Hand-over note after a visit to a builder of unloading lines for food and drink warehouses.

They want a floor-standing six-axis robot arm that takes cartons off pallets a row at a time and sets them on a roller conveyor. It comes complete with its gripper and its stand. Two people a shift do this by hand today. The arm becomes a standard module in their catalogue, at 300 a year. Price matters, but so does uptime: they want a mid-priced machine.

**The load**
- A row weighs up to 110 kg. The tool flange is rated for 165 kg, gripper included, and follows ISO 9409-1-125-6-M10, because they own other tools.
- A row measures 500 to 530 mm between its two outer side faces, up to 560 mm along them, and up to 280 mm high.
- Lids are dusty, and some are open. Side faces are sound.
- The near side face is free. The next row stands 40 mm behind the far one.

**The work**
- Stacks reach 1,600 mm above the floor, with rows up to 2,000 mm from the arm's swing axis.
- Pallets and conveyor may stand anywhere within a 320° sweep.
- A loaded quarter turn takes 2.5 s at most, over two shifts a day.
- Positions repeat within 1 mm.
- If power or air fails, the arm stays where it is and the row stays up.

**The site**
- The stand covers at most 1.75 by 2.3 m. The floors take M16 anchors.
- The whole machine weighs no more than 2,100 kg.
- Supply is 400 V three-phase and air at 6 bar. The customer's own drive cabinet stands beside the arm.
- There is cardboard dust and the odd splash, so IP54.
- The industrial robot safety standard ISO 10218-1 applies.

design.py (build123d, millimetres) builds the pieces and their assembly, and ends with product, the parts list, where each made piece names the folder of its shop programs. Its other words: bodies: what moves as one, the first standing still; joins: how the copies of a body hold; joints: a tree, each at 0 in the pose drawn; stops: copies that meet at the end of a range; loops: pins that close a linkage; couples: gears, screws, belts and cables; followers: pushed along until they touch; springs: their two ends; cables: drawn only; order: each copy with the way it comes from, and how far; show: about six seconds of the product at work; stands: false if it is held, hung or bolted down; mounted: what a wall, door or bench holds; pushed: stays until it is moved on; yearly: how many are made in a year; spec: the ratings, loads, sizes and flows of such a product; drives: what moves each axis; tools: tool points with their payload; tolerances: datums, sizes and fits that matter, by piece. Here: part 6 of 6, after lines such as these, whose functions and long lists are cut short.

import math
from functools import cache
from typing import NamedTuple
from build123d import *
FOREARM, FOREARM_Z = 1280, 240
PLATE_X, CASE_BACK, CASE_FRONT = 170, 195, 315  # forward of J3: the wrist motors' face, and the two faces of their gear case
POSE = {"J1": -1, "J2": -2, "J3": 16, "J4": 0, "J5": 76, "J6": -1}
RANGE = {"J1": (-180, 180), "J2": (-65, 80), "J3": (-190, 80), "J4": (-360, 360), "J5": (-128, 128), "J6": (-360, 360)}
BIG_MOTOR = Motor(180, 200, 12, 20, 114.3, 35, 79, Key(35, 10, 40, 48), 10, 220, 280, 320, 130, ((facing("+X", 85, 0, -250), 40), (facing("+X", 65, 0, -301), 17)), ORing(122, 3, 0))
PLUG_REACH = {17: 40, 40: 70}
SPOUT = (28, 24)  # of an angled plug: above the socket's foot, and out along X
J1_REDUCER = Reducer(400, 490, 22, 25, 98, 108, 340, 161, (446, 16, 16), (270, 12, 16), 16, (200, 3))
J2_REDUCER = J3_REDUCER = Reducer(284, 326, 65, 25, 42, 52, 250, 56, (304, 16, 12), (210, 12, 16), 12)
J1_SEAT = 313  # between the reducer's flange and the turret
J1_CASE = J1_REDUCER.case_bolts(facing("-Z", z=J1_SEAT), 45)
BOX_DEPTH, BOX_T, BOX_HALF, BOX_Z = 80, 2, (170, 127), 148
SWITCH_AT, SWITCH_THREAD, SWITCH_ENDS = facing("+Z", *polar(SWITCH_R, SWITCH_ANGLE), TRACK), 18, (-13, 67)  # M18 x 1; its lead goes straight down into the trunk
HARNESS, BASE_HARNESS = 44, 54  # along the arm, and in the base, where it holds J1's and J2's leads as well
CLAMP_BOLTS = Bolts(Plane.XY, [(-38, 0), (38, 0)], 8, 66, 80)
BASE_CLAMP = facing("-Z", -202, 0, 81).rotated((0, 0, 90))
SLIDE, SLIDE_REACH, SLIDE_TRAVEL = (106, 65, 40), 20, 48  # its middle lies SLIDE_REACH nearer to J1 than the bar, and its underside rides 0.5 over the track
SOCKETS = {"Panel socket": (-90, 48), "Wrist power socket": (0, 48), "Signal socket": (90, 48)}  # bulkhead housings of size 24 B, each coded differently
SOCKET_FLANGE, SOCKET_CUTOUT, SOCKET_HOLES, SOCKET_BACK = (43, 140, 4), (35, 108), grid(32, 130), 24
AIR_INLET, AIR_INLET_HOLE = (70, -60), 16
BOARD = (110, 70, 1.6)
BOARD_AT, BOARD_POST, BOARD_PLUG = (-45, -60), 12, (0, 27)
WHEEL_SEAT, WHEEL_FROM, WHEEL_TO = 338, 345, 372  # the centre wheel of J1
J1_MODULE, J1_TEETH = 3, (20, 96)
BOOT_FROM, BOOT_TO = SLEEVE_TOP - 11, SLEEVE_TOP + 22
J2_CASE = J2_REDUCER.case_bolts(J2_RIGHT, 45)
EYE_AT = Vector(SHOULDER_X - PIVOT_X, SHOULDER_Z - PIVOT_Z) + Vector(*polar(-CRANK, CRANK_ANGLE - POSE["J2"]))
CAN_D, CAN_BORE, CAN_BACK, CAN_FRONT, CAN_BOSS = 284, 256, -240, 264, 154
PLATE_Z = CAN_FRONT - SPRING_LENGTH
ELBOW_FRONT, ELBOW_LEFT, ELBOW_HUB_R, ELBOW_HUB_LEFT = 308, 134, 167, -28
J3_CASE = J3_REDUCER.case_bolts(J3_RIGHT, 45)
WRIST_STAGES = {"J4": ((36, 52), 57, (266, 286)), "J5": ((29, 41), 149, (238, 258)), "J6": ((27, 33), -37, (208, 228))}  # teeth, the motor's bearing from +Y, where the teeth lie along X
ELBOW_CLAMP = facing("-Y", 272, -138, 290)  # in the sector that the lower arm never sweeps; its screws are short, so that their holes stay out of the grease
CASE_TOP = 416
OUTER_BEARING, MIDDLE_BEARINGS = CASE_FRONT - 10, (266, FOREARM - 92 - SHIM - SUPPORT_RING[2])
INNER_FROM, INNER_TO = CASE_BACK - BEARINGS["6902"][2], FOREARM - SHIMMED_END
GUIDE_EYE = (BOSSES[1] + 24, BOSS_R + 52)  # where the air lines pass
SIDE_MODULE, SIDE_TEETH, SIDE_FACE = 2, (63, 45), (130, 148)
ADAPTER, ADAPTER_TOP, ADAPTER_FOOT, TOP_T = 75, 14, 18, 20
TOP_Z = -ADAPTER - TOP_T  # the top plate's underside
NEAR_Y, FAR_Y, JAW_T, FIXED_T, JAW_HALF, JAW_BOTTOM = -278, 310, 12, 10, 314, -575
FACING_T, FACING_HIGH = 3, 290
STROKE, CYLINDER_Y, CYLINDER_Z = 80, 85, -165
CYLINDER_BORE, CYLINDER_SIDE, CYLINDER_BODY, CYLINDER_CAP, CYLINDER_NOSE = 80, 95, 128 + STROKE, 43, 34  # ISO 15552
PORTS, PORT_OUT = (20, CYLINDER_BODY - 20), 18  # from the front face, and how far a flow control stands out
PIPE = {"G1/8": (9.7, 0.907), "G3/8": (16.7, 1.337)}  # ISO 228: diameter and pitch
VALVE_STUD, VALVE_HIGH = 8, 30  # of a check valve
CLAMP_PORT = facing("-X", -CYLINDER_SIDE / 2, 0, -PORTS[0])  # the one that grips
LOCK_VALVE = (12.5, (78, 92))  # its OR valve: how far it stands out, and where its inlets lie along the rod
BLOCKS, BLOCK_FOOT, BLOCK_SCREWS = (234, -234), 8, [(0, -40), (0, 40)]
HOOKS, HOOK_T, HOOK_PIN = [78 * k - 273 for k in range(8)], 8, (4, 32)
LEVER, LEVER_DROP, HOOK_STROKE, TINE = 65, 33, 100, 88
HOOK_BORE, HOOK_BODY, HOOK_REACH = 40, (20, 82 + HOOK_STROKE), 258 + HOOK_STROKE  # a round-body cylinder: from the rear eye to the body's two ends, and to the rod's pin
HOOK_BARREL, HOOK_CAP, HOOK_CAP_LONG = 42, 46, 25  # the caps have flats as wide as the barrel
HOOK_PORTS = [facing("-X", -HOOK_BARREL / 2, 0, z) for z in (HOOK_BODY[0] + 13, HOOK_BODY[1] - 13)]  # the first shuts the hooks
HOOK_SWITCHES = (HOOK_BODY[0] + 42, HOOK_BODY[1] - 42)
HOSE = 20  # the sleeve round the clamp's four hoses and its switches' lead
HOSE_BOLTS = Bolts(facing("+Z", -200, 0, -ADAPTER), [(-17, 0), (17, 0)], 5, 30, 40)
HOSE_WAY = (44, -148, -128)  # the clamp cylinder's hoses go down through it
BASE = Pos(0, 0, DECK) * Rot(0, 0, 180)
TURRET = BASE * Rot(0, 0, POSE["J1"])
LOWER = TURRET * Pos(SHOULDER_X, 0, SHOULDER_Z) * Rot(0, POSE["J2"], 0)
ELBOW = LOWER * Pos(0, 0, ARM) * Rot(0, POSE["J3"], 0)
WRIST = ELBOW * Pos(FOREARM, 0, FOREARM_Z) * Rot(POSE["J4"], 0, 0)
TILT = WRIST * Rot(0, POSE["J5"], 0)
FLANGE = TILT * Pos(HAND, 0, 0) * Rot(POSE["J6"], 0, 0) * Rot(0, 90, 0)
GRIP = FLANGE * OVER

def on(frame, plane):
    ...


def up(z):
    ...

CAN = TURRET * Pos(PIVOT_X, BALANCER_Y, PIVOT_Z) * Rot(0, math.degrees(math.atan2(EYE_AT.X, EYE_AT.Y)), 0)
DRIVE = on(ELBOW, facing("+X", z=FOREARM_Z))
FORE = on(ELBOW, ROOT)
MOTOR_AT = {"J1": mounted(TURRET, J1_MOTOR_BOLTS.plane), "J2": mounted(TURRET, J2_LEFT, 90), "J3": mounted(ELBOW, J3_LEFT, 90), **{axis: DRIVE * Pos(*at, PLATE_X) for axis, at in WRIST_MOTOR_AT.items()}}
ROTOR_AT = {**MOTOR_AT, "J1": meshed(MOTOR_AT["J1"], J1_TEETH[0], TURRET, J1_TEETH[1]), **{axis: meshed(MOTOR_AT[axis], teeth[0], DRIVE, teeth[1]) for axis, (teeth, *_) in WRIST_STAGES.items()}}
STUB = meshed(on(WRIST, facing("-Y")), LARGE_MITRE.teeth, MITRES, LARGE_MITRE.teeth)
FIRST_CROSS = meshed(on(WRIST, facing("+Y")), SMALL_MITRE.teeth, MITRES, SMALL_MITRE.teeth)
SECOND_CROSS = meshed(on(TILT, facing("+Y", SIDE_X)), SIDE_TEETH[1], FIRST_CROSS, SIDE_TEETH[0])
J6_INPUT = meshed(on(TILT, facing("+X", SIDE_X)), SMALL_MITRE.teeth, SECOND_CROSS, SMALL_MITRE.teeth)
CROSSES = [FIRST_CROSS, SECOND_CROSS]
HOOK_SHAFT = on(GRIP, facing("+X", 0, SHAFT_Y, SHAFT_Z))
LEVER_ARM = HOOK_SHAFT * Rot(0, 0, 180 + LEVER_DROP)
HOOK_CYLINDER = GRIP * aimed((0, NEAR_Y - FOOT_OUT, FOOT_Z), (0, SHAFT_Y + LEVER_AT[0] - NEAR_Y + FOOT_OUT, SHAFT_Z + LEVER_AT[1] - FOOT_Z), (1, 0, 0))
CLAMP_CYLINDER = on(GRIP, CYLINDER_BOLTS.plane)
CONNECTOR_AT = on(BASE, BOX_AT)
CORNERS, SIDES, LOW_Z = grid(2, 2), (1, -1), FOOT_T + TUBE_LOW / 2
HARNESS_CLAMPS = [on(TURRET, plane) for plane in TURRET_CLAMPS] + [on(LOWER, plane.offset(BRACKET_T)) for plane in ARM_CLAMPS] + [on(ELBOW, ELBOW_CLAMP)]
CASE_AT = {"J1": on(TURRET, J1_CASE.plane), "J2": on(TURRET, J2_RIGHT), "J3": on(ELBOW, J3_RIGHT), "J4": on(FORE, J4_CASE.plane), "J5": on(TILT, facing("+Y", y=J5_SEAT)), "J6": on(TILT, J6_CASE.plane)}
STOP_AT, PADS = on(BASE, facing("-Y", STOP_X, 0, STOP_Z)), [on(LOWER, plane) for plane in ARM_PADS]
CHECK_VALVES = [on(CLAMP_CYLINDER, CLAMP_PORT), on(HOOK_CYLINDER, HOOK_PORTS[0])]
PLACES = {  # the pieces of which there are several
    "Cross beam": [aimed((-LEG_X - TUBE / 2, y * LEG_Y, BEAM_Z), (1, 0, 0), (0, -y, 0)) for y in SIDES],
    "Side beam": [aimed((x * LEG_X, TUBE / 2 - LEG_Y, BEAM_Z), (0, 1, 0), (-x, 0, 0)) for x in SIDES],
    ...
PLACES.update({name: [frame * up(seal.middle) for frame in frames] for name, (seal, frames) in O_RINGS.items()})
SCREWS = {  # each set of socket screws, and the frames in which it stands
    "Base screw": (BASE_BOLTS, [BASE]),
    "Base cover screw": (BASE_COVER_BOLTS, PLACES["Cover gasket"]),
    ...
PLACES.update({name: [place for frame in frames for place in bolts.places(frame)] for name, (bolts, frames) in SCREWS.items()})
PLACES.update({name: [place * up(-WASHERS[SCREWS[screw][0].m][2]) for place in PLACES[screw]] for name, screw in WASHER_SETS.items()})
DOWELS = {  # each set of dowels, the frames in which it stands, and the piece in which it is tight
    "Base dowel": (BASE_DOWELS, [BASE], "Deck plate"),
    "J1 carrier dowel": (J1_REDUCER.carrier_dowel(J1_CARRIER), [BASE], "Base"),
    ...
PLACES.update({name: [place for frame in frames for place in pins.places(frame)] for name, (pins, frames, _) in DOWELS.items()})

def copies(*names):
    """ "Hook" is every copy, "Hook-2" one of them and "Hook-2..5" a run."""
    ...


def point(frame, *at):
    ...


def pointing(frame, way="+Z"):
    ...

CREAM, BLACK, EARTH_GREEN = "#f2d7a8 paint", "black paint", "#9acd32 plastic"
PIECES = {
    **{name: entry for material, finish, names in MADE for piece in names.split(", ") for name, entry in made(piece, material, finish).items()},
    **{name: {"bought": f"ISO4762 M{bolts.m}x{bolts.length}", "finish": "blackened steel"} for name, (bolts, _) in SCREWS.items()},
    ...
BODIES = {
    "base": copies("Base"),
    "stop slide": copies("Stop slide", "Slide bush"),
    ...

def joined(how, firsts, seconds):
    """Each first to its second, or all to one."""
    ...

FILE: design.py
JOINS = [
    *joined("weld", "Leg, Outrigger, Side outrigger", "Foot plate"),
    *joined("weld", "Outrigger", "Leg"),
    *joined("weld", "Side outrigger", "Outrigger"),
    *joined("weld", "Tube cap", "Outrigger, Side outrigger"),
    *joined("weld", "Leg", "Cross beam-1, Cross beam-1, Cross beam-2, Cross beam-2"),
    *joined("weld", "Beam cap", "Cross beam-1, Cross beam-1, Cross beam-2, Cross beam-2"),
    *joined("weld", "Side beam, Side beam-2, Side beam-1", "Cross beam"),
    *joined("weld", "Cross beam, Side beam", "Deck plate"),
    *joined("weld", "Box side", "Connector box"),
    *joined("glue", "Box gasket, Cover gasket, Stop cushion", "Base"),
    *joined("glue", "Stop cup", "Stop cushion"),
    *joined("glue", "Stop rubber", "Stop pad"),
    *joined("glue", "Jaw facing", "Moving jaw, Fixed jaw"),
    *joined("press", "Blanking plug", "Elbow housing"),
    *joined("press", "Slide bush", "Stop slide"),
    *joined("press", "Sleeve boot", "Cable sleeve"),
    *(join for name, (*_, host) in DOWELS.items() for join in joined("press", name, host)),
    *joined("press", "Bearing 6818 outer ring-1..2", "Centre wheel"),
    *joined("press", "Sleeve seal, Shaft seal, Trunnion seal, End cap", "Turret, Forearm, Forearm, Tilting body, Wrist housing"),
    *joined("press", "Pivot bush", "Balancer can"),
    *joined("press", "Bearing 6011 inner ring, Bearing 6011 outer ring, J4 wheel", "Outer shaft, Forearm, Outer shaft"),
    *joined("press", "Bearing 6007 inner ring-1..2, Needle bearing, Bearing 6902 outer ring-2", "Middle shaft"),
    *joined("press", "Bearing 6007 outer ring-2", "Wrist housing"),
    *joined("press", "Bearing 6010 inner ring, Bearing 6010 outer ring", "Trunnion, Tilting body"),
    *joined("press", "Bearing 6902 inner ring-1..2, Bearing 6002 inner ring-1..4", "Inner shaft, Inner shaft, Cross shaft-1, Cross shaft-1, Cross shaft-2, Cross shaft-2"),  # a transition fit on h6 shafting, between hubs, circlips and shoulders
    *joined("press", "Bearing 6002 outer ring-1..4", "Trunnion, Trunnion, Bearing cartridge, Bearing cartridge"),
    *joined("press", "J6 wheel pin, Tool dowel, Foot pin, Lever pin", "Inner shaft, Tool flange, Clevis foot, Hook shaft"),
    *joined("press", "Hook pin", "Hook shaft"),
    *joined("press", "Plate dowel", "Elbow housing"),
    *joined("press", "Spring plate", "Balancer rod"),
]


def joint(name, carrier, moves, frame, way="+Z", span=None, kind="hinge"):
    span = span or name in RANGE and [end - POSE[name] for end in RANGE[name]]
    return {"name": name, "type": kind, "on": carrier, "moves": moves, "at": point(frame), "axis": pointing(frame, way), **({"range": span} if span else {})}


JOINTS = [
    joint("J1", "base", "turret", TURRET * up(J1_SEAT)),
    joint("J2", "turret", "lower arm", LOWER, "+Y"),
    joint("J3", "lower arm", "elbow", ELBOW, "+Y"),
    joint("J4", "elbow", "wrist", WRIST, "+X"),  # the robot's own ranges: with this clamp on, the controller's limits are set to 90 degrees either way for J4 and 180 for J6
    joint("J5", "wrist", "tilting body", TILT, "+Y"),
    joint("J6", "tilting body", "tool", FLANGE),
    joint("clamp", "tool", "moving jaw", CLAMP_CYLINDER, "-Z", [0, STROKE], "slide"),
    joint("J1 stop", "base", "stop slide", STOP_AT, span=[-SLIDE_TRAVEL, SLIDE_TRAVEL], kind="slide"),
    joint("hook stroke", "hook cylinder", "hook rod", HOOK_CYLINDER, "-Z", [0, HOOK_STROKE], "slide"),
    joint("hook cylinder", "moving jaw", "hook cylinder", HOOK_CYLINDER, "+X"),
    joint("hooks", "moving jaw", "hooks", HOOK_SHAFT),
    joint("balancer", "turret", "balancer", CAN, "+Y"),
    joint("balancer rod", "balancer", "balancer rod", CAN * up(CAN_FRONT), kind="slide"),
    joint("centre wheel", "turret", "centre wheel", TURRET * up(WHEEL_FROM)),
    *(joint(f"{axis} rotor", "turret" if axis < "J3" else "elbow", f"{axis} rotor", frame) for axis, frame in ROTOR_AT.items()),
    joint("outer shaft", "elbow", "outer shaft", DRIVE * up(OUTER_BEARING)),
    joint("middle shaft", "elbow", "middle shaft", DRIVE * up(MIDDLE_BEARINGS[0])),
    joint("inner shaft", "elbow", "inner shaft", DRIVE * up(INNER_FROM)),
    joint("stub shaft", "tilting body", "stub shaft", STUB),  # this and the next have their bearings in the wrist, on J5's axis, but are counted from the tilting body
    joint("first cross shaft", "tilting body", "first cross shaft", FIRST_CROSS),
    joint("second cross shaft", "tilting body", "second cross shaft", SECOND_CROSS),
    joint("J6 input", "tilting body", "J6 input", J6_INPUT),
]


def couple(follows, drive, ratio, between, unit=False):
    return {"follows": follows, "drive": drive, "ratio": ratio, "between": copies(*between.split(", ")), **({"unit": True} if unit else {})}


RATIO = {"J1": 33.14, "J2": 171, "J3": 171, "J4": 81, "J5": 81, "J6": 81}  # of the reducers, from input to carrier with the case at rest
SPUR = {axis: teeth[1] / teeth[0] for axis, teeth in {"J1": J1_TEETH, "side": SIDE_TEETH, **{axis: stage[0] for axis, stage in WRIST_STAGES.items()}}.items()}
# The wrist is a differential: the controller adds J4's turn to the middle shaft, and J4's and J5's to the inner shaft. Each couple here has one drive, without those shares
COUPLES = [
    couple("centre wheel", "J1", RATIO["J1"], "J1 reducer centre gear, J1 reducer carrier", True),
    couple("J1 rotor", "centre wheel", SPUR["J1"], "J1 pinion, Centre wheel"),
    couple("J2 rotor", "J2", -RATIO["J2"], "J2 reducer input gear, J2 reducer carrier", True),
    couple("J3 rotor", "J3", RATIO["J3"], "J3 reducer input gear, J3 reducer carrier", True),
    couple("outer shaft", "J4", RATIO["J4"], "J4 reducer input, J4 reducer carrier", True),
    couple("J4 rotor", "outer shaft", -SPUR["J4"], "J4 pinion, J4 wheel"),
    couple("stub shaft", "J5", RATIO["J5"], "J5 reducer input, J5 reducer carrier", True),
    couple("middle shaft", "stub shaft", 1 - 1 / RATIO["J5"], "Large mitre gear-1, Large mitre gear-2"),  # 1:1, less the turn of the case from which the stub's angle is counted
    couple("J5 rotor", "middle shaft", -SPUR["J5"], "J5 pinion, J5 wheel"),
    couple("J6 input", "J6", RATIO["J6"], "J6 reducer input, J6 reducer carrier", True),
    couple("second cross shaft", "J6 input", -1, "Small mitre gear-3, Small mitre gear-4"),
    couple("first cross shaft", "second cross shaft", -SPUR["side"], "First side gear, Second side gear"),
    couple("inner shaft", "first cross shaft", 1, "Small mitre gear-1, Small mitre gear-2"),
    couple("J6 rotor", "inner shaft", -SPUR["J6"], "J6 pinion, J6 wheel"),
]

LOOPS = [
    {"between": ["balancer rod", "lower arm"], "at": point(CAN, 0, 0, EYE_AT.length), "axis": pointing(CAN, "+Y")},
    {"between": ["hook rod", "hooks"], "at": point(HOOK_CYLINDER, 0, 0, HOOK_REACH), "axis": pointing(HOOK_CYLINDER, "+X")},
]

# Rated: the motor's torque times the ratio at 80 % efficiency, or the reducer's rating if that is less. Peak: 2.5 times the reducer's rating at most. Speeds: motors at 3000 rpm at most.
# With the balancer's help, weight and full load ask 3.9 kN m of J2 at most with the clamp hanging down, and 4.9 at full stretch with the flange level, which is 29 N m at the standing motor. Its brake holds 8.5.
# J6's motor turns with J4 as well as with J5
DRIVES = [
    *({"joint": f"J{k}", "by": copies(f"Main motor stator-{k}", f"Main motor rotor-{k}"), "rated": rated, "peak": peak, "speed": speed, "brake": True} for k, rated, peak, speed in ((1, 4400, 11000, 110), (2, 4780, 11900, 105), (3, 4780, 11900, 105))),
    *({"joint": f"J{k + 3}", "by": copies(f"Wrist motor stator-{k}", f"Wrist motor rotor-{k}"), "rated": rated, "peak": peak, "speed": speed, "brake": True, **({"with": f"J{k + 2}"} if k > 1 else {})} for k, rated, peak, speed in ((1, 1100, 2500, 150), (2, 1070, 2500, 150), (3, 600, 1500, 220))),
    {"joint": "clamp", "by": copies("Clamp cylinder", "Clamp cylinder rod"), "rated": 2450, "peak": 2720, "speed": 200},  # it pulls, at 6 bar; two rubber facings then hold 3 times the weight of 110 kg
    {"joint": "hook stroke", "by": copies("Hook cylinder", "Hook cylinder rod"), "rated": 680, "peak": 750, "speed": 300},  # it pushes to shut the hooks
]


def put(names, frame=BASE, way="+Z", travel=300):
    return {"put": copies(*names.split(", ")), "from": pointing(frame, way), "travel": travel}


def first(names):
    return {"put": copies(*names.split(", "))}


def fitted(names, travel=0, way="+Z"):
    """Along their own axis."""
    name, _, number = copies(*names.split(", "))[0].partition("-")
    return put(names, PLACES[name][int(number) - 1], way, travel or (SCREWS[name][0].length + 20 if name in SCREWS else 100))


def washed(name, travel=0):
    """Screws with their washers."""
    return [fitted(name.replace("screw", "washer"), travel or 40), fitted(name, travel)]


def keyed(name, frame, way, travel):
    """A key that is brought along its shaft and laid into the keyway."""
    return {"put": [name], "path": [[v * 6 for v in pointing(frame, "+X")], [v * travel for v in pointing(frame, way)]]}


def group(name, *parts):
    return {"group": name, "steps": list(parts)}


def bearing(size, k=1):
    return f"Bearing {size} inner ring-{k}, Bearing {size} outer ring-{k}"


def reducer(axis, third, case_seal, carrier_seal=""):
    """The first steps of a group: the unit, and its O-rings."""
    unit = first(", ".join(f"{axis} reducer {part}" for part in ("case", "carrier", third) if part))
    return [unit, put(case_seal, CASE_AT[axis], "-Z", 100), *([fitted(carrier_seal, 60)] if carrier_seal else [])]


def motor_fitted(axis, size, k, gear, screw, screws):
    unit = ", ".join(f"{size} motor {part}-{k}" for part in ("stator", "rotor", "brake", "encoder"))
    return [group(f"{axis} motor", first(unit), fitted(f"{size} motor seal-{k}", 120), put(gear, ROTOR_AT[axis], travel=120), fitted(screw, 120)), put(f"@{axis} motor", MOTOR_AT[axis], "-Z"), fitted(screws, 340)]


def cross_shaft_fitted(k, housing, screws, gear):
    frame = CROSSES[k - 1]
    unit = [first(housing), put(bearing(6002, 2 * k - 1), frame, "-Z", 40), put(bearing(6002, 2 * k), frame, travel=40), put(f"Cross shaft-{k}", frame, travel=140)]
    unit += [put(f"Small shim-{2 * k - 1}", frame, "-Z", 40), fitted(f"Small key-{2 * k}..{2 * k + 1}", 60), put(f"Small mitre gear-{k + 1}", frame, "-Z", 40), fitted(f"Mitre screw-{k + 1}")]
    return [group(housing, *unit), put(f"@{housing}", frame, travel=200), fitted(screws, 140)], [put(gear, frame, travel=80), fitted(f"Small shim-{2 * k}", 40), put(f"Circlip 15-{k}", frame, travel=40)]


def hook_fitted(k):
    return [put(f"Hook-{k}", HOOK_SHAFT, "-Z" if HOOKS[k - 1] < 0 else "+Z", 400), fitted(f"Hook pin-{k}")]


def block_fitted(k):
    return [put(f"Pillow block-{k}, Pillow block insert-{k}", HOOK_SHAFT, "-Z" if BLOCKS[k - 1] < 0 else "+Z"), fitted(f"Set screw-{k}")]


TRUNNION_STEPS, FIRST_GEAR_STEPS = cross_shaft_fitted(1, "Trunnion", "Trunnion screw", "First side gear")
CARTRIDGE_STEPS, SECOND_GEAR_STEPS = cross_shaft_fitted(2, "Bearing cartridge", "Cartridge screw", "Second side gear")
ORDER = [
    first("Foot plate"), *(put(name) for name in ("Leg", "Outrigger", "Side outrigger", "Tube cap", "Cross beam", "Beam cap", "Side beam", "Deck plate", "Anchor", "Base dowel")),
    # J1 is built upside down on the turret, and then set on the platform
    group("J1 drive", *reducer("J1", "centre gear", "J1 case seal", "J1 carrier seal"), put("Centre wheel"), fitted("Centre wheel screw"), put(bearing(6818, 1)), put(bearing(6818, 2))),
    group("slide", first("Stop slide"), put("Slide bush", STOP_AT)),
    group("foot", first("Base"), put("Eye bolt"), fitted("J1 carrier dowel"), put("Travel switch"), put("Switch nut"), put("Stop cushion"), put("Stop cup"), put("@slide"), put("Stop bar", STOP_AT, travel=380), fitted("Stop bar screw"),
          fitted("Grease plug-16"), fitted("Toothed lock washer-1"), fitted("Earth lug-1"), fitted("Earth screw", 100)),
    group("sleeve", first("Cable sleeve"), fitted("Sleeve foot seal", 250)),
    group("pedestal", first("Turret"), put("Sleeve seal", way="-Z"), put("Travel dog", way="-Z"), fitted("Dog screw"), fitted("J1 case dowel"), put("@J1 drive", way="-Z"), fitted("J1 case screw"), put("@foot", way="-Z"), fitted("J1 carrier screw", 220),
          put("@sleeve", way="-Z", travel=420), fitted("Sleeve screw", 220), put("Sleeve boot", travel=60)),
    put("@pedestal"), fitted("Base screw", 420),
    *(step for k in (1, 2) for step in (fitted(f"Cover gasket-{k}"), fitted(f"Base cover-{k}"), fitted(f"Base cover screw-{4 * k - 3}..{4 * k}"))),
    group("connector box", first("Connector box"), fitted("Box side-1"), fitted("Box side-2", way="-Z"), fitted(", ".join(SOCKETS), way="-Z"), fitted("Panel socket screw"), fitted("Panel socket nut"), put("Air inlet", CONNECTOR_AT, "-Z"), put("Air inlet nut", CONNECTOR_AT),
          fitted("Earth stud"), fitted("Toothed lock washer-2"), fitted("Earth lug-2"), put("Earth nut", CONNECTOR_AT), fitted("Board post"), fitted("Board post screw"), put("Battery board", CONNECTOR_AT), fitted("Board screw", 100)),
    # turret, lower arm and balancer
    *(fitted(f"Grease plug-{k}") for k in (1, 2, 3)), fitted("Buffer-1", 40), fitted("Buffer-2", 40),
    *motor_fitted("J1", "Main", 1, "J1 pinion", "J1 pinion screw", "J1 motor screw"),
    put("J1 motor guard", TURRET, "+Y"), fitted("Guard screw"), fitted("Junction box-1"), fitted("Junction box screw-1..2", 80),
    group("J2 drive", *reducer("J2", "", "Arm case seal-1")), fitted("J2 case dowel"), put("@J2 drive", TURRET, "-Y"), fitted("J2 case screw"),
    group("lower arm", first("Lower arm"), fitted("J2 carrier dowel, J3 carrier dowel, Stop pad dowel"), fitted("Stop pad"), fitted("Stop pad screw"), put("Stop rubber", LOWER, "+Y")),
    put("@lower arm", TURRET, "-Y", 500), fitted("J2 carrier screw", 200),
    *motor_fitted("J2", "Main", 2, "J2 reducer input gear", "Input gear screw-1", "J2 motor screw"),
    put("J2 motor roof", TURRET), fitted("Roof screw", 340),
    group("balancer", first("Balancer can"), fitted("Pivot bush-1"), fitted("Pivot bush-2"), fitted("Jack screw"),
          group("rod", first("Balancer rod"), put("Spring plate", CAN, "-Z"), put("Rod nut", CAN, "-Z")), put("@rod", CAN, travel=600), put("Outer spring, Middle spring, Inner spring", CAN, travel=600),
          put("Can cover", CAN), fitted("Can cover screw"), put("Rod bush", CAN), fitted("Rod bush screw"), put("Rod eye", CAN)),
    put("@balancer", CAN, "-Z", 700), *(step for k in (1, 2) for step in (fitted(f"Pivot pin-{k}"), fitted(f"Pivot pin screw-{k}"))),
    put("Rod pin", LOWER, "-Y"), fitted("Rod pin screw"), put("Can lid", CAN, "-Z"), fitted("Can lid screw"), fitted("Harness bracket"),
    # elbow and forearm
    group("J3 drive", *reducer("J3", "", "Arm case seal-2")),
    group("elbow", first("Elbow housing"), fitted("J3 case dowel"), fitted("Forearm dowel"), put("@J3 drive", ELBOW, "-Y"), fitted("J3 case screw"), fitted("Grease plug-4"), fitted("Grease plug-5..7"), fitted("Blanking plug")),
    put("@elbow", ELBOW, "+Y"), fitted("J3 carrier screw", 200),
    *motor_fitted("J3", "Main", 3, "J3 reducer input gear", "Input gear screw-2", "J3 motor screw"),
    group("forearm", first("Forearm"), put("Outer shaft", DRIVE, "-Z", 750), put("Shaft seal-1", DRIVE, "-Z"), put("Shaft seal-2", DRIVE), put(bearing(6011), DRIVE, "-Z"), fitted("Large key-1"), keyed("Large key-2", DRIVE, "+Z", 80),
          fitted("J4 case dowel"), fitted("Grease plug-8"), fitted("Grease plug-9"), put("Hose guide", FORE, "+Y"), fitted("Hose guide screw"), fitted("Grommet-2", 30)),
    put("@forearm", DRIVE), fitted("Forearm screw", 750), put("J4 wheel", DRIVE, "-Z"),
    group("J4 drive", *reducer("J4", "input", "Wrist case seal-1", "Wrist carrier seal-1")),
    group("wrist", first("Wrist housing"), fitted("Grease plug-12"), fitted("J4 carrier dowel"), put("@J4 drive", DRIVE, "-Z"), fitted("J4 carrier screw")),
    put("@wrist", DRIVE), fitted("J4 case screw", 380),
    # the middle and inner shafts and their gear case
    group("middle shaft", first("Middle shaft"), put("Needle bearing-1", DRIVE, "-Z"), put("Needle bearing-2", DRIVE)),
    put("@middle shaft", DRIVE, "-Z", 1100), put(bearing(6007, 1), DRIVE, "-Z"), put(bearing(6007, 2), DRIVE), put("Housing circlip", DRIVE), put("Support ring", DRIVE),
    keyed("Large key-3", DRIVE, "-Z", 150), put("J5 wheel", DRIVE, "-Z"), put("Circlip 35-1", DRIVE, "-Z"),
    put("Large shim-1", DRIVE), keyed("Large key-4", DRIVE, "+Z", 200), put("Large mitre gear-1", DRIVE), put("Large shim-2", DRIVE), put("Circlip 35-2", DRIVE),
    group("inner shaft", first("Inner shaft"), put("J6 wheel", DRIVE, "-Z"), put("J6 wheel pin", DRIVE, "+X"), put(bearing(6902, 1), DRIVE, "-Z")),
    put("@inner shaft", DRIVE, "-Z", 1200), put("Circlip 15-3", DRIVE), put(bearing(6902, 2), DRIVE), put("Bore circlip", DRIVE), put("Nose spacer", DRIVE), put("Small shim-5", DRIVE),
    keyed("Small key-1", DRIVE, "+Z", 200), put("End shim-1", DRIVE), put("Small mitre gear-1", DRIVE), fitted("Mitre screw-1", 150),
    put("Plate dowel", DRIVE, "-Z"), {"put": copies("Motor plate"), "path": [[-40 * v for v in pointing(DRIVE)], [400 * v for v in pointing(ELBOW)]]}, fitted("Motor plate screw"),
    *(step for k in (1, 2, 3) for step in motor_fitted(f"J{k + 3}", "Wrist", k, f"J{k + 3} pinion", f"J{k + 3} pinion screw", f"Wrist motor screw-{4 * k - 3}..{4 * k}")),
    put("Valve panel", ELBOW, "+X"), fitted("Panel screw"), fitted("Grommet-1", 30), put("Valve block", ELBOW, "+X"), fitted("Valve screw"), fitted("Junction box-2"), fitted("Junction box screw-3..4", 80),
    # J5 and J6
    group("tilting body", first("Tilting body"), fitted("J6 case dowel"), fitted("Grease plug-10..11")), put("@tilting body", TILT, "+X"), fitted("J5 carrier dowel"), fitted("J5 case dowel"),
    group("stub shaft", first("J5 stub shaft"), put("Large shim-3", STUB, "-Z"), fitted("Large key-5..6"), put("Large mitre gear-2", STUB, "-Z"), put("Large shim-4", STUB, "-Z"), put("Circlip 35-3", STUB, "-Z")),
    group("J5 drive", *reducer("J5", "input", "Wrist case seal-2", "Wrist carrier seal-2")),
    put("@stub shaft", STUB), put("@J5 drive", STUB), fitted("J5 carrier screw"), put("Circlip 55", STUB), put("J5 cover", STUB), fitted("J5 case screw"), fitted("Grease plug-13"),
    *TRUNNION_STEPS, put("End cap", DRIVE), put("Trunnion seal", FIRST_CROSS), put(bearing(6010), FIRST_CROSS), put("Circlip 50", FIRST_CROSS), *CARTRIDGE_STEPS, *FIRST_GEAR_STEPS, *SECOND_GEAR_STEPS,
    put("Side cover", FIRST_CROSS), fitted("Side cover screw"), fitted("Grease plug-14..15"),
    group("J6 drive", *reducer("J6", "input", "J6 case seal", "J6 carrier seal"), put("End shim-2", J6_INPUT, "-Z"), put("Small mitre gear-4", J6_INPUT, "-Z"), fitted("Mitre screw-4")),
    put("@J6 drive", FLANGE), fitted("J6 case screw"), group("flange", first("Tool flange"), fitted("Flange dowel"), put("Tool dowel", FLANGE)), put("@flange", FLANGE), fitted("Flange screw"),
    group("adapter", first("Tool adapter"), fitted("Adapter dowel"), fitted("Adapter diamond pin")), put("@adapter", FLANGE), *washed("Tool screw", 120),
    # the clamp
    group("hooks", first("Hook shaft"), put("Hook lever", HOOK_SHAFT, travel=400), put("Lever pin", LEVER_ARM, "+Y"),
          *(step for k in (4, 3, 2) for step in hook_fitted(k)), *block_fitted(2), *hook_fitted(1), *hook_fitted(5), *hook_fitted(6), *hook_fitted(7), *block_fitted(1), *hook_fitted(8)),
    group("carrier", first("Carrier plate"), put("Corner angle-1..2", FLANGE), *washed("Carrier screw")),
    group("cylinder", first("Clamp cylinder, Clamp cylinder rod"), put("Clamp check valve", CHECK_VALVES[0]), put("Cylinder mount", CLAMP_CYLINDER), put("Rod lock", CLAMP_CYLINDER), fitted("Cylinder screw", 160), put("Floating joint", CLAMP_CYLINDER), put("Rod lug", CLAMP_CYLINDER)),
    group("hook cylinder", first("Hook cylinder, Hook cylinder rod"), put("Hook check valve", CHECK_VALVES[1])),
    group("clamp", first("Top plate"), fitted("Rail"), fitted("Rail screw", 40), put("Carriage-2, Carriage-4", GRIP, "-Y", 400), put("Carriage-1, Carriage-3", GRIP, "-Y", 400),
          put("@carrier", FLANGE), *washed("Rear carriage screw"), *washed("Front carriage screw", 140), put("@cylinder", FLANGE), *washed("Mount screw"), *washed("Lug screw"),
          put("Jaw spacer", FLANGE), put("Corner angle-3..4", FLANGE), *washed("Spacer screw", 180), *washed("Stay screw"),
          put("Fixed jaw", FLANGE, travel=480), *washed("Fixed jaw screw"), put("Moving jaw", GRIP, "-Y"), *washed("Moving jaw screw"), put("Jaw facing", FLANGE, travel=320),
          group("hook stop", first("Hook stop"), put("Hook stop nut", GRIP, "+Y", 60)), put("@hook stop", GRIP, "-Y"), put("@hooks", GRIP, "-Y"), *washed("Pillow block screw", 80), put("Clevis foot", GRIP, "-Y"), fitted("Clevis foot screw", 60),
          put("@hook cylinder", GRIP, "-Y"), put("Foot pin", GRIP, "+X"), put("Clevis pin", GRIP, "+X", 28), put("Circlip 12", GRIP, "-X", 10), put("Hose clamp", GRIP), fitted("Hose clamp screw")),
    put("@clamp", FLANGE), *washed("Adapter screw", 500),
    # harness
    group("base clamp", first("Clamp hanger"), put("Base clamp", way="-Z"), fitted("Base clamp screw")),
    {"put": ["@base clamp"], "path": [[long * v for v in pointing(BASE, way)] for way, long in (("-X", 90), ("+Z", 60), ("-X", 300))]}, fitted("Hanger screw", 260),
    put("Box gasket", BASE, "-X"), fitted("Standoff"), put("@connector box", BASE, "-X"), put("Connector hood", BASE, "-X"), fitted("Connector box screw", 240),
    *(step for k in range(1, 5) for step in (fitted(f"Harness clamp-{k}"), fitted(f"Clamp screw-{2 * k - 1}..{2 * k}"))), fitted("Harness clamp-5"), fitted("Elbow clamp screw"),
    *(fitted(name, 30) for name in copies("Power plug", "Encoder plug", "Angled plug", "Angled encoder plug")),
]


def via(body, frame, *stops):
    """Each stop is a place and a direction in the frame."""
    return [[body, point(frame, *stop[:3]), pointing(frame, stop[3:])] for stop in stops]


def clamped(body, k, way=1):
    return via(body, HARNESS_CLAMPS[k], (0, 0, CLAMP_BOLTS.grip / 2, 0, way, 0))


def plugged(body, axis, k):
    plane, size = BIG_MOTOR.sockets[k]
    return via(body, on(MOTOR_AT[axis], plane), (0, 0, PLUG_REACH[size], 0, 0, -1))


def cable(d, *runs, finish="black rubber"):
    return {"d": d, "finish": finish, "through": [stop for run in runs for stop in run]}


def into(body, frame, *at, way=(0, 0, -1)):
    return via(body, frame, (*at, *way))


def base_lead(d, socket, at, lane, finish="black rubber"):
    """From a socket's back down into the harness, which it enters at the lane's y and z from the middle."""
    x, y, z = BASE_CLAMP.origin.X, lane[0], BASE_CLAMP.origin.Z - CLAMP_BOLTS.grip / 2 + lane[1]
    return cable(d, via("base", CONNECTOR_AT, (socket[0] + at[0], socket[1] + at[1], SOCKET_BACK, 0, 0, 1)), via("base", BASE, (x - 28, y, z, 1, 0, 0), (x, y, z, 1, 0, 0)), finish=finish)


def from_harness(x, y):
    """Out of the harness's end, at x and y from its middle."""
    return via("elbow", ELBOW, (ELBOW_CLAMP.origin.X + x, ELBOW_CLAMP.origin.Y - CLAMP_BOLTS.grip / 2 + y, ELBOW_CLAMP.origin.Z + 16, 0, 0, 1))


def wrist_lead(lane):
    """Up over the gear case, out of the lower arm's way, back over J5's motor and down into the plug. Lanes count from the right."""
    axis, k = (("J5", 1), ("J6", 1), ("J6", 0), ("J5", 0), ("J4", 1), ("J4", 0))[lane]
    plug = PLACES[("Angled plug", "Angled encoder plug")[k]][list(WRIST_STAGES).index(axis)]
    x, y, z = (ELBOW.inverse() * plug * Pos(SPOUT[1], 0, SPOUT[0])).position
    side, top = 13 * lane - 112, CASE_TOP + 10
    over = [(262 + 7 * lane, -160, 394, 0, 0.15, 1), (218 + 9 * lane, side - 5 * lane - 4, top + 6, -1, 0.8, 0), (130, side, top - 4, -1, 0, -0.1)]
    behind = {"J5": [(x + 45, y, z + 65, -1, 0, -1)], "J4": [(x + 60, side + 2, top - 16, -1, 0.1, -0.1), (x, y - 38, z + 40 + 6 * (1 - k), 0, 1, -0.2)], "J6": [(x, side + 8, top - 24, -1, 0.3, -0.2), (x - 44, y - 30, z + 125, 0, 0.8, -1)]}[axis]
    return cable(12 - 4 * k, from_harness(5 * lane - 15, 9 - 12 * k), via("elbow", ELBOW, *over, *behind), via("elbow", plug, (SPOUT[1], 0, SPOUT[0], -1, 0, 0)))


def down_the_front(lane):
    """Out of the harness, over to the front and down the right of the valve panel."""
    x, y = 375 + 6 * lane, -146 + 13 * lane
    return from_harness(11, 7 * lane - 12) + via("elbow", ELBOW, ((x + 283) / 2, (y - 175) / 2, 358, 1, 0.3, 0), (x, y, 305, 0, 0, -1), (x - 18, y + 4, 150, -0.2, 0, -1))


def hook_hose(d, lane, *end):
    """From the hose clamp out over the jaw's edge, in a loop that lets the jaw slide."""
    x = HOSE_BOLTS.plane.origin.X
    return cable(d, via("tool", GRIP, (x + 5 * lane - 5, -15, -62, 0, -1, 0), (x - 75 + 10 * lane, -312, -66, -0.2, -1, 0), (x - 88 + 10 * lane, -360, -120, 0, 0, -1)), via("hook cylinder", HOOK_CYLINDER, (-190 + 10 * lane, 12 - 12 * lane, 85 + 35 * lane, 1, 0, 0.15 + 0.2 * lane)), *end)


def to_lock(k):
    """Past the cylinder's mount and into the rod lock's OR valve, out of the way of the adapter's screws."""
    return via("tool", CLAMP_CYLINDER, (-88, -34 - 12 * k, 14, 0, 0, 1), (-CYLINDER_SIDE / 2 - LOCK_VALVE[0], 0, LOCK_VALVE[1][k], 1, 0, 0))


def clamp_hose(d, lane, *end):
    """From the hose clamp down through the top plate, and back under it."""
    x, y = HOSE_WAY[1] + 10 * lane - 10, HOSE_WAY[2]
    return cable(d, via("tool", GRIP, (HOSE_BOLTS.plane.origin.X + 5 * lane - 5, -15, -57, 0, -1, 0), (x - 12, y + 38, -50, 0.3, -1, 0), (x, y, TOP_Z + TOP_T / 2, 0, 0, -1), (x, y + 48, -138, 0, 1, -0.1)), *end)


# The cabinet is left out. It feeds the three sockets on the connector box:
#   panel socket: the amplifiers of J1 to J3, 3 x 400 V, 21 A rated and 52 A peak on 6 mm2, and their brakes' outputs, 24 V 1.5 A each.
#   wrist power socket: those of J4 to J6, 8 A and 20 A on 2.5 mm2, and their brakes'. The stop button drops the amplifiers' contactor and the brakes' 24 V, and the brakes close by spring.
#   signal socket: six serial encoder inputs, 5 V 0.3 A each, with a pair each for the motor's thermal protector; the travel switch's input, 24 V 20 mA; and the user's 24 V 2 A with its inputs and outputs.
#             These go to the two junction boxes, and from the elbow's to the two valves, 2 W each, and to the clamp's four reed switches and two pressure switches, 10 mA each. The robot lifts only while they report a grip.
#             The battery board keeps the encoders' count at 3.6 V while the cabinet is off.
#   earth: from the panel socket to the base's own screw and to the box's stud; each motor's earth core bonds the link that carries it.
# All these and a 10 mm air hose at 6 bar make up the harness, and fill two thirds of it. J1's and J2's leads leave it above the sleeve, the others above the elbow's clamp; a motor's power lead carries its brake's pair.
POWER_SOCKET, WRIST_SOCKET, SIGNAL_SOCKET = SOCKETS.values()
CABLES = [
    cable(BASE_HARNESS, into("base", on(BASE, BASE_CLAMP), 0, 30, CLAMP_BOLTS.grip / 2, way=(0, -1, 0)), via("base", BASE, (-162, 0, 48, 1, 0, 0), (0, 0, 210, 0, 0, 1), (0, 0, BOOT_TO, 0, 0, 1))),
    cable(HARNESS, via("base", BASE, (0, 0, BOOT_TO - 6, 0, 0, 1)), via("turret", TURRET, (-55, 42, 555, -5, 4, 5), (-205, 165, 640, -4, 2.6, 0), (-350, 225, 540, -2, -0.6, -4)), clamped("turret", 0, -1), via("turret", TURRET, (-399, -140, 414, 0, -1, 0), (-267, -272, 418, 1, 0, 0)), clamped("turret", 1, -1),
          via("turret", TURRET, (190, -280, 455, 1, -0.2, 0.6), (300, -298, 640, 0.2, 0, 1)), clamped("lower arm", 2), clamped("lower arm", 3), via("lower arm", LOWER, (0, -355, 965, 0, -0.3, 1)),
          via("elbow", ELBOW, (208, -335, 142, 0.5, 0.85, 0.1)), clamped("elbow", 4), from_harness(0, 0)),  # it bows out round the arm's head, and comes in where the arm never passes
    # in the base: motor power, signals, air, the battery board and the travel switch join the harness, and the two earth leads
    *(base_lead(16, POWER_SOCKET, (0, 32 * k), (-15 + 4 * abs(k), 15 * k)) for k in (-1, 0, 1)),
    *(base_lead(12, WRIST_SOCKET, (0, 32 * k), (1, 13 * k + 6)) for k in (-1, 0, 1)),
    base_lead(26, SIGNAL_SOCKET, (0, 0), (13, 0)),
    base_lead(10, AIR_INLET, (0, 0), (4, -20), "blue plastic"),

    cable(5, via("base", CONNECTOR_AT, (BOARD_AT[0] + BOARD_PLUG[0], BOARD_AT[1] + BOARD_PLUG[1], BOX_T + BOARD_POST + BOARD[2], 0, 0, 1), (10, -30, 60, 1, 0.2, 0), (SIGNAL_SOCKET[0] - 10, SIGNAL_SOCKET[1] - 40, 45, 0.3, 0.3, -1), (SIGNAL_SOCKET[0] - 8, SIGNAL_SOCKET[1] - 38, SOCKET_BACK, 0, 0, -1))),
    cable(5, via("base", on(BASE, SWITCH_AT), (0, 0, SWITCH_ENDS[0], 0, 0, -1), (0, 0, -44, 0, 0, -1), (-45, -22, -72, -1, -0.4, 0)), via("base", CONNECTOR_AT, (SIGNAL_SOCKET[0] + 8, SIGNAL_SOCKET[1] + 32, SOCKET_BACK, 0, 0, -1))),
    cable(4, via("base", CONNECTOR_AT, (POWER_SOCKET[0], POWER_SOCKET[1] - 48, SOCKET_BACK, 0, 0, 1)), via("base", BASE, (-330, 20, 75, 1, 1, -0.3)), via("base", PLACES["Earth lug"][0], (0, 19, 2.8, 0, -1, 0)), finish=EARTH_GREEN),
    cable(4, via("base", CONNECTOR_AT, (POWER_SOCKET[0] + 10, POWER_SOCKET[1] - 48, SOCKET_BACK, 0, 0, 1), (0, -18, 48, 1, 0, 0), (100, -14, 26, 1, 0, -0.6)), via("base", PLACES["Earth lug"][1], (0, 19, 2.8, 0, -1, 0)), finish=EARTH_GREEN),
    # on the turret: J1, J2 and the junction box
    cable(16, via("turret", TURRET, (-10, 15, BOOT_TO, 0, 0, 1), (-52, 74, 570, -4, 2, 7), (-140, 72, 690, -1, 0, 0.5), (-212, 122, 707, 0, 1, 0)), plugged("turret", "J1", 0)),
    cable(8, via("turret", TURRET, (-18, -6, BOOT_TO, 0, 0, 1), (-62, 62, 600, -3, 2, 7), (-160, 130, 745, -0.2, 1, 0.4)), plugged("turret", "J1", 1)),
    cable(16, via("turret", TURRET, (18, 0, BOOT_TO, 0, 0, 1), (62, 34, 500, 1, 0.8, 0.1), (118, 92, 482, 0.5, 1, -0.3), (175, 175, 440, 1, 1.3, -0.3), (275, 300, 440, 1, 1.2, 0.3)), plugged("turret", "J2", 0)),
    cable(8, via("turret", TURRET, (16, -14, BOOT_TO, 0, 0, 1), (64, 26, 516, 1, 0.8, 0.2), (120, 88, 500, 0.5, 1, -0.3), (190, 170, 445, 1, 1.3, -0.3), (305, 370, 455, 0.5, 1.2, 0.5)), plugged("turret", "J2", 1)),
    cable(10, via("turret", TURRET, (12, 16, BOOT_TO, 0, 0, 1), (54, 44, 480, 1, 0.7, 0), (118, 92, 462, 0.5, 1, -0.3), (183, 215, 440, 0, 1, 0), (183, 262, 440, 0, 1, 0))),
    # on the elbow: the wrist's motors, J3, the user's signals and the air
    *(wrist_lead(lane) for lane in range(6)),
    *(cable(d, down_the_front(k), via("elbow", ELBOW, (330 + 13 * k, -122 + 6 * k, 25, -0.2, 0.3, -1), (320 + 13 * k, -60, -30, 0, 1, 0), (320 + 13 * k, 116, -31, 0, 1, 0), (278, 150 + 13 * k, -32, -1, 0.1, 0), (185, 168 + 14 * k, -52 + 8 * k, -1, 0.4, -0.7), (75, 226 + 55 * k, -185 + 40 * k, -1, 0.4, -0.8)), plugged("elbow", "J3", k)) for k, d in enumerate((16, 8))),
    cable(10, down_the_front(2), via("elbow", ELBOW, (358, -75, 45, -0.2, 1, -0.7), (308, -27, 29, -1, 0, 0), (282, -27, 29, -1, 0, 0), (238, 12, 42, 0, 1, 0.2), (240, ELBOW_LEFT, 48, 0, 1, 0))),
    cable(10, down_the_front(3), via("elbow", ELBOW, (351, -55, 82, -0.5, 1, -0.3), (334, 12, 72, 0, 1, 0)), finish="blue plastic"),
    cable(6, via("elbow", ELBOW, (229, ELBOW_LEFT, 52, 0, -1, 0), (229, 20, 48, 0, -1, 0), (276, -22, 38, 1, 0, 0), (308, -22, 38, 1, 0, 0), (338, -16, 48, 1, 1, 0))),
    cable(5, via("elbow", ELBOW, (229, ELBOW_LEFT, 44, 0, -1, 0), (229, 20, 38, 0, -1, 0), (276, -17, 31, 1, 0, 0), (316, -17, 32, 1, 0, 0), (386, 46, 33, 1, 0.3, 0))),
    # four air hoses and the switches' lead in one sleeve, from the valves to the hose clamp. It slides in its guide, and its two loops give the wrist 600 of slack
    cable(HOSE, via("elbow", ELBOW, (347, 42, 32, 1, 0, 0), (520, 110, 50, 1, 0.2, 0.3), (680, 125, 240, 0.1, -0.1, 1), (655, 62, 360, -0.1, -1, 0.6), (CASE_FRONT + GUIDE_EYE[0], 0, FOREARM_Z + GUIDE_EYE[1], 1, 0, 0), (910, 55, 395, 1, 0.6, -0.1), (1045, 140, 310, 1, 0.2, -1), (1135, 110, 150, 0.4, -0.7, -1)),
          via("tool", GRIP, (165, 70, 115, 0, 1, -0.2), (40, 250, 40, -1, 0.3, -0.5), (-170, 190, -45, -0.7, -1, -0.2)), via("tool", on(GRIP, HOSE_BOLTS.plane), (0, 15, HOSE_BOLTS.grip / 2, 0, -1, 0), (0, -15, HOSE_BOLTS.grip / 2, 0, -1, 0))),
    # on the clamp: each cylinder has its two hoses, its switches' lead, and the tube from its other hose that opens the check valve. Two more tubes open the rod lock from whichever hose has pressure
    cable(4, via("tool", CHECK_VALVES[0], (0, 0, VALVE_HIGH - 5, -1, 0, 0)), to_lock(0)),
    cable(4, via("tool", on(CLAMP_CYLINDER, CLAMP_PORT) * Pos(0, PORTS[1] - PORTS[0]), (0, 0, PORT_OUT - 6, -1, 0, 0)), via("tool", CLAMP_CYLINDER, (-88, -46, -130, 0, 0, 1)), to_lock(1)),
    hook_hose(8, 0, into("hook cylinder", CHECK_VALVES[1], 0, 0, VALVE_HIGH)),
    hook_hose(5, 1, via("hook cylinder", HOOK_CYLINDER, (-HOOK_BARREL / 2 - 7, 0, HOOK_SWITCHES[0], 1, 0, 0))),
    hook_hose(8, 2, into("hook cylinder", on(HOOK_CYLINDER, HOOK_PORTS[1]), 0, 0, PORT_OUT)),
    clamp_hose(8, 0, via("tool", GRIP, (-150, 200, -160, 0.1, 1, 0)), via("tool", CLAMP_CYLINDER, (-CYLINDER_SIDE / 2 - PORT_OUT, 0, -PORTS[1], 1, 0, 0))),
    clamp_hose(5, 1, via("tool", CLAMP_CYLINDER, (-CYLINDER_SIDE / 2 - 2, 17, -CYLINDER_CAP - 14, 1, 0, 0))),
    clamp_hose(8, 2, via("tool", GRIP, (-135, 45, -158, 0.1, 1, -0.1)), into("tool", CHECK_VALVES[0], 0, 0, VALVE_HIGH)),
    *(cable(4, via(body, port, (0, 0, PORT_OUT - 6, 1, 0, 0)), via(body, valve, (reach, 0, 14, -1, 0, 0)))
      for body, port, valve, reach in (("tool", on(CLAMP_CYLINDER, CLAMP_PORT) * Pos(0, PORTS[1] - PORTS[0]), CHECK_VALVES[0], PIPE["G3/8"][0] / 2 + 10), ("hook cylinder", on(HOOK_CYLINDER, HOOK_PORTS[1]), CHECK_VALVES[1], PIPE["G1/8"][0] / 2 + 10))),
]


def seat_tolerances(*seats):
    """A reducer's seat and pilot bore are the datums. The bore and the dowel's hole are cut in one set-up, and hold their places closely."""
    features = [{"at": point(bolts.plane.location, x, 0, -5), "d": d, "position": 0.1} for unit, bolts in seats for x, d in ((0, unit.pilot), (unit.case_circle[0] / 2, unit.dowel))]
    (unit, bolts), *_ = seats
    return {"datums": [point(bolts.plane.location, 0, unit.pilot / 2 + out, z) for out, z in ((3, 0), (0, -5))], "features": features}


product = {
    "name": "Six-axis carton depalletizing robot, 165 kg",
    "yearly": 300,
    "pieces": PIECES,
    "bodies": BODIES,
    "joins": JOINS,
    "joints": JOINTS,
    "stops": [
        *({"joint": "J1 stop", "at": side * SLIDE_TRAVEL, "between": copies("Stop slide", f"Stop cup-{k + 1}")} for k, side in enumerate(SIDES)),
        {"joint": "hook stroke", "at": HOOK_STROKE, "between": copies("Hook lever", "Hook stop")},
    ],
    "followers": [{"joint": "J1 stop", "between": copies("Stop slide", "Turret"), "pushed": True}],
    "loops": LOOPS,
    "couples": COUPLES,
    "drives": DRIVES,
    "springs": [{"copy": name, "from": ["balancer rod", point(CAN, 0, 0, PLATE_Z)], "to": ["balancer", point(CAN, 0, 0, CAN_FRONT)]} for name in copies("Outer spring", "Middle spring", "Inner spring")],
    "tools": [{"on": "Tool flange-1", "at": point(FLANGE, 0, 0, -JAW_BOTTOM - FACING_HIGH / 2), "payload_kg": 110}],  # between the facings; the clamp itself weighs 54 kg
    "cables": CABLES,
    "tolerances": {"Turret": seat_tolerances((J1_REDUCER, J1_CASE), (J2_REDUCER, J2_CASE)), "Elbow housing": seat_tolerances((J3_REDUCER, J3_CASE))},
    "order": ORDER,
    "stands": False,
    "mounted": copies("Foot plate", "Anchor"),
    "show": [
        {"move": {"hook stroke": HOOK_STROKE, "J2": 12, "J3": -10, "J5": -2}, "seconds": 0.7},
        {"move": {"J2": 24, "J3": 0, "J5": -24}, "seconds": 0.7},
        {"move": {"clamp": STROKE}, "seconds": 0.5},
        {"move": {"J2": 12, "J3": -10, "J5": -2}, "seconds": 0.6},
        {"move": {"J2": -5, "J3": -12, "J5": 17, "hook stroke": 0}, "seconds": 0.6},
        {"move": {"J1": 90, "J4": 15, "J6": 90}, "seconds": 1.1},
        {"move": {"J2": 8, "J3": 2, "J4": 0, "J5": -10, "hook stroke": HOOK_STROKE}, "seconds": 0.6},
        {"move": {"J2": 15, "J3": 12, "J5": -27}, "seconds": 0.5},
        {"move": {"clamp": 0}, "seconds": 0.5},
        {"move": {"J1": 0, "J2": 0, "J3": 0, "J5": 0, "J6": 0, "hook stroke": 0}, "seconds": 1.4},
    ],
    "spec": {"grams": 1850000, "volts": 400, "ip": 54},
}
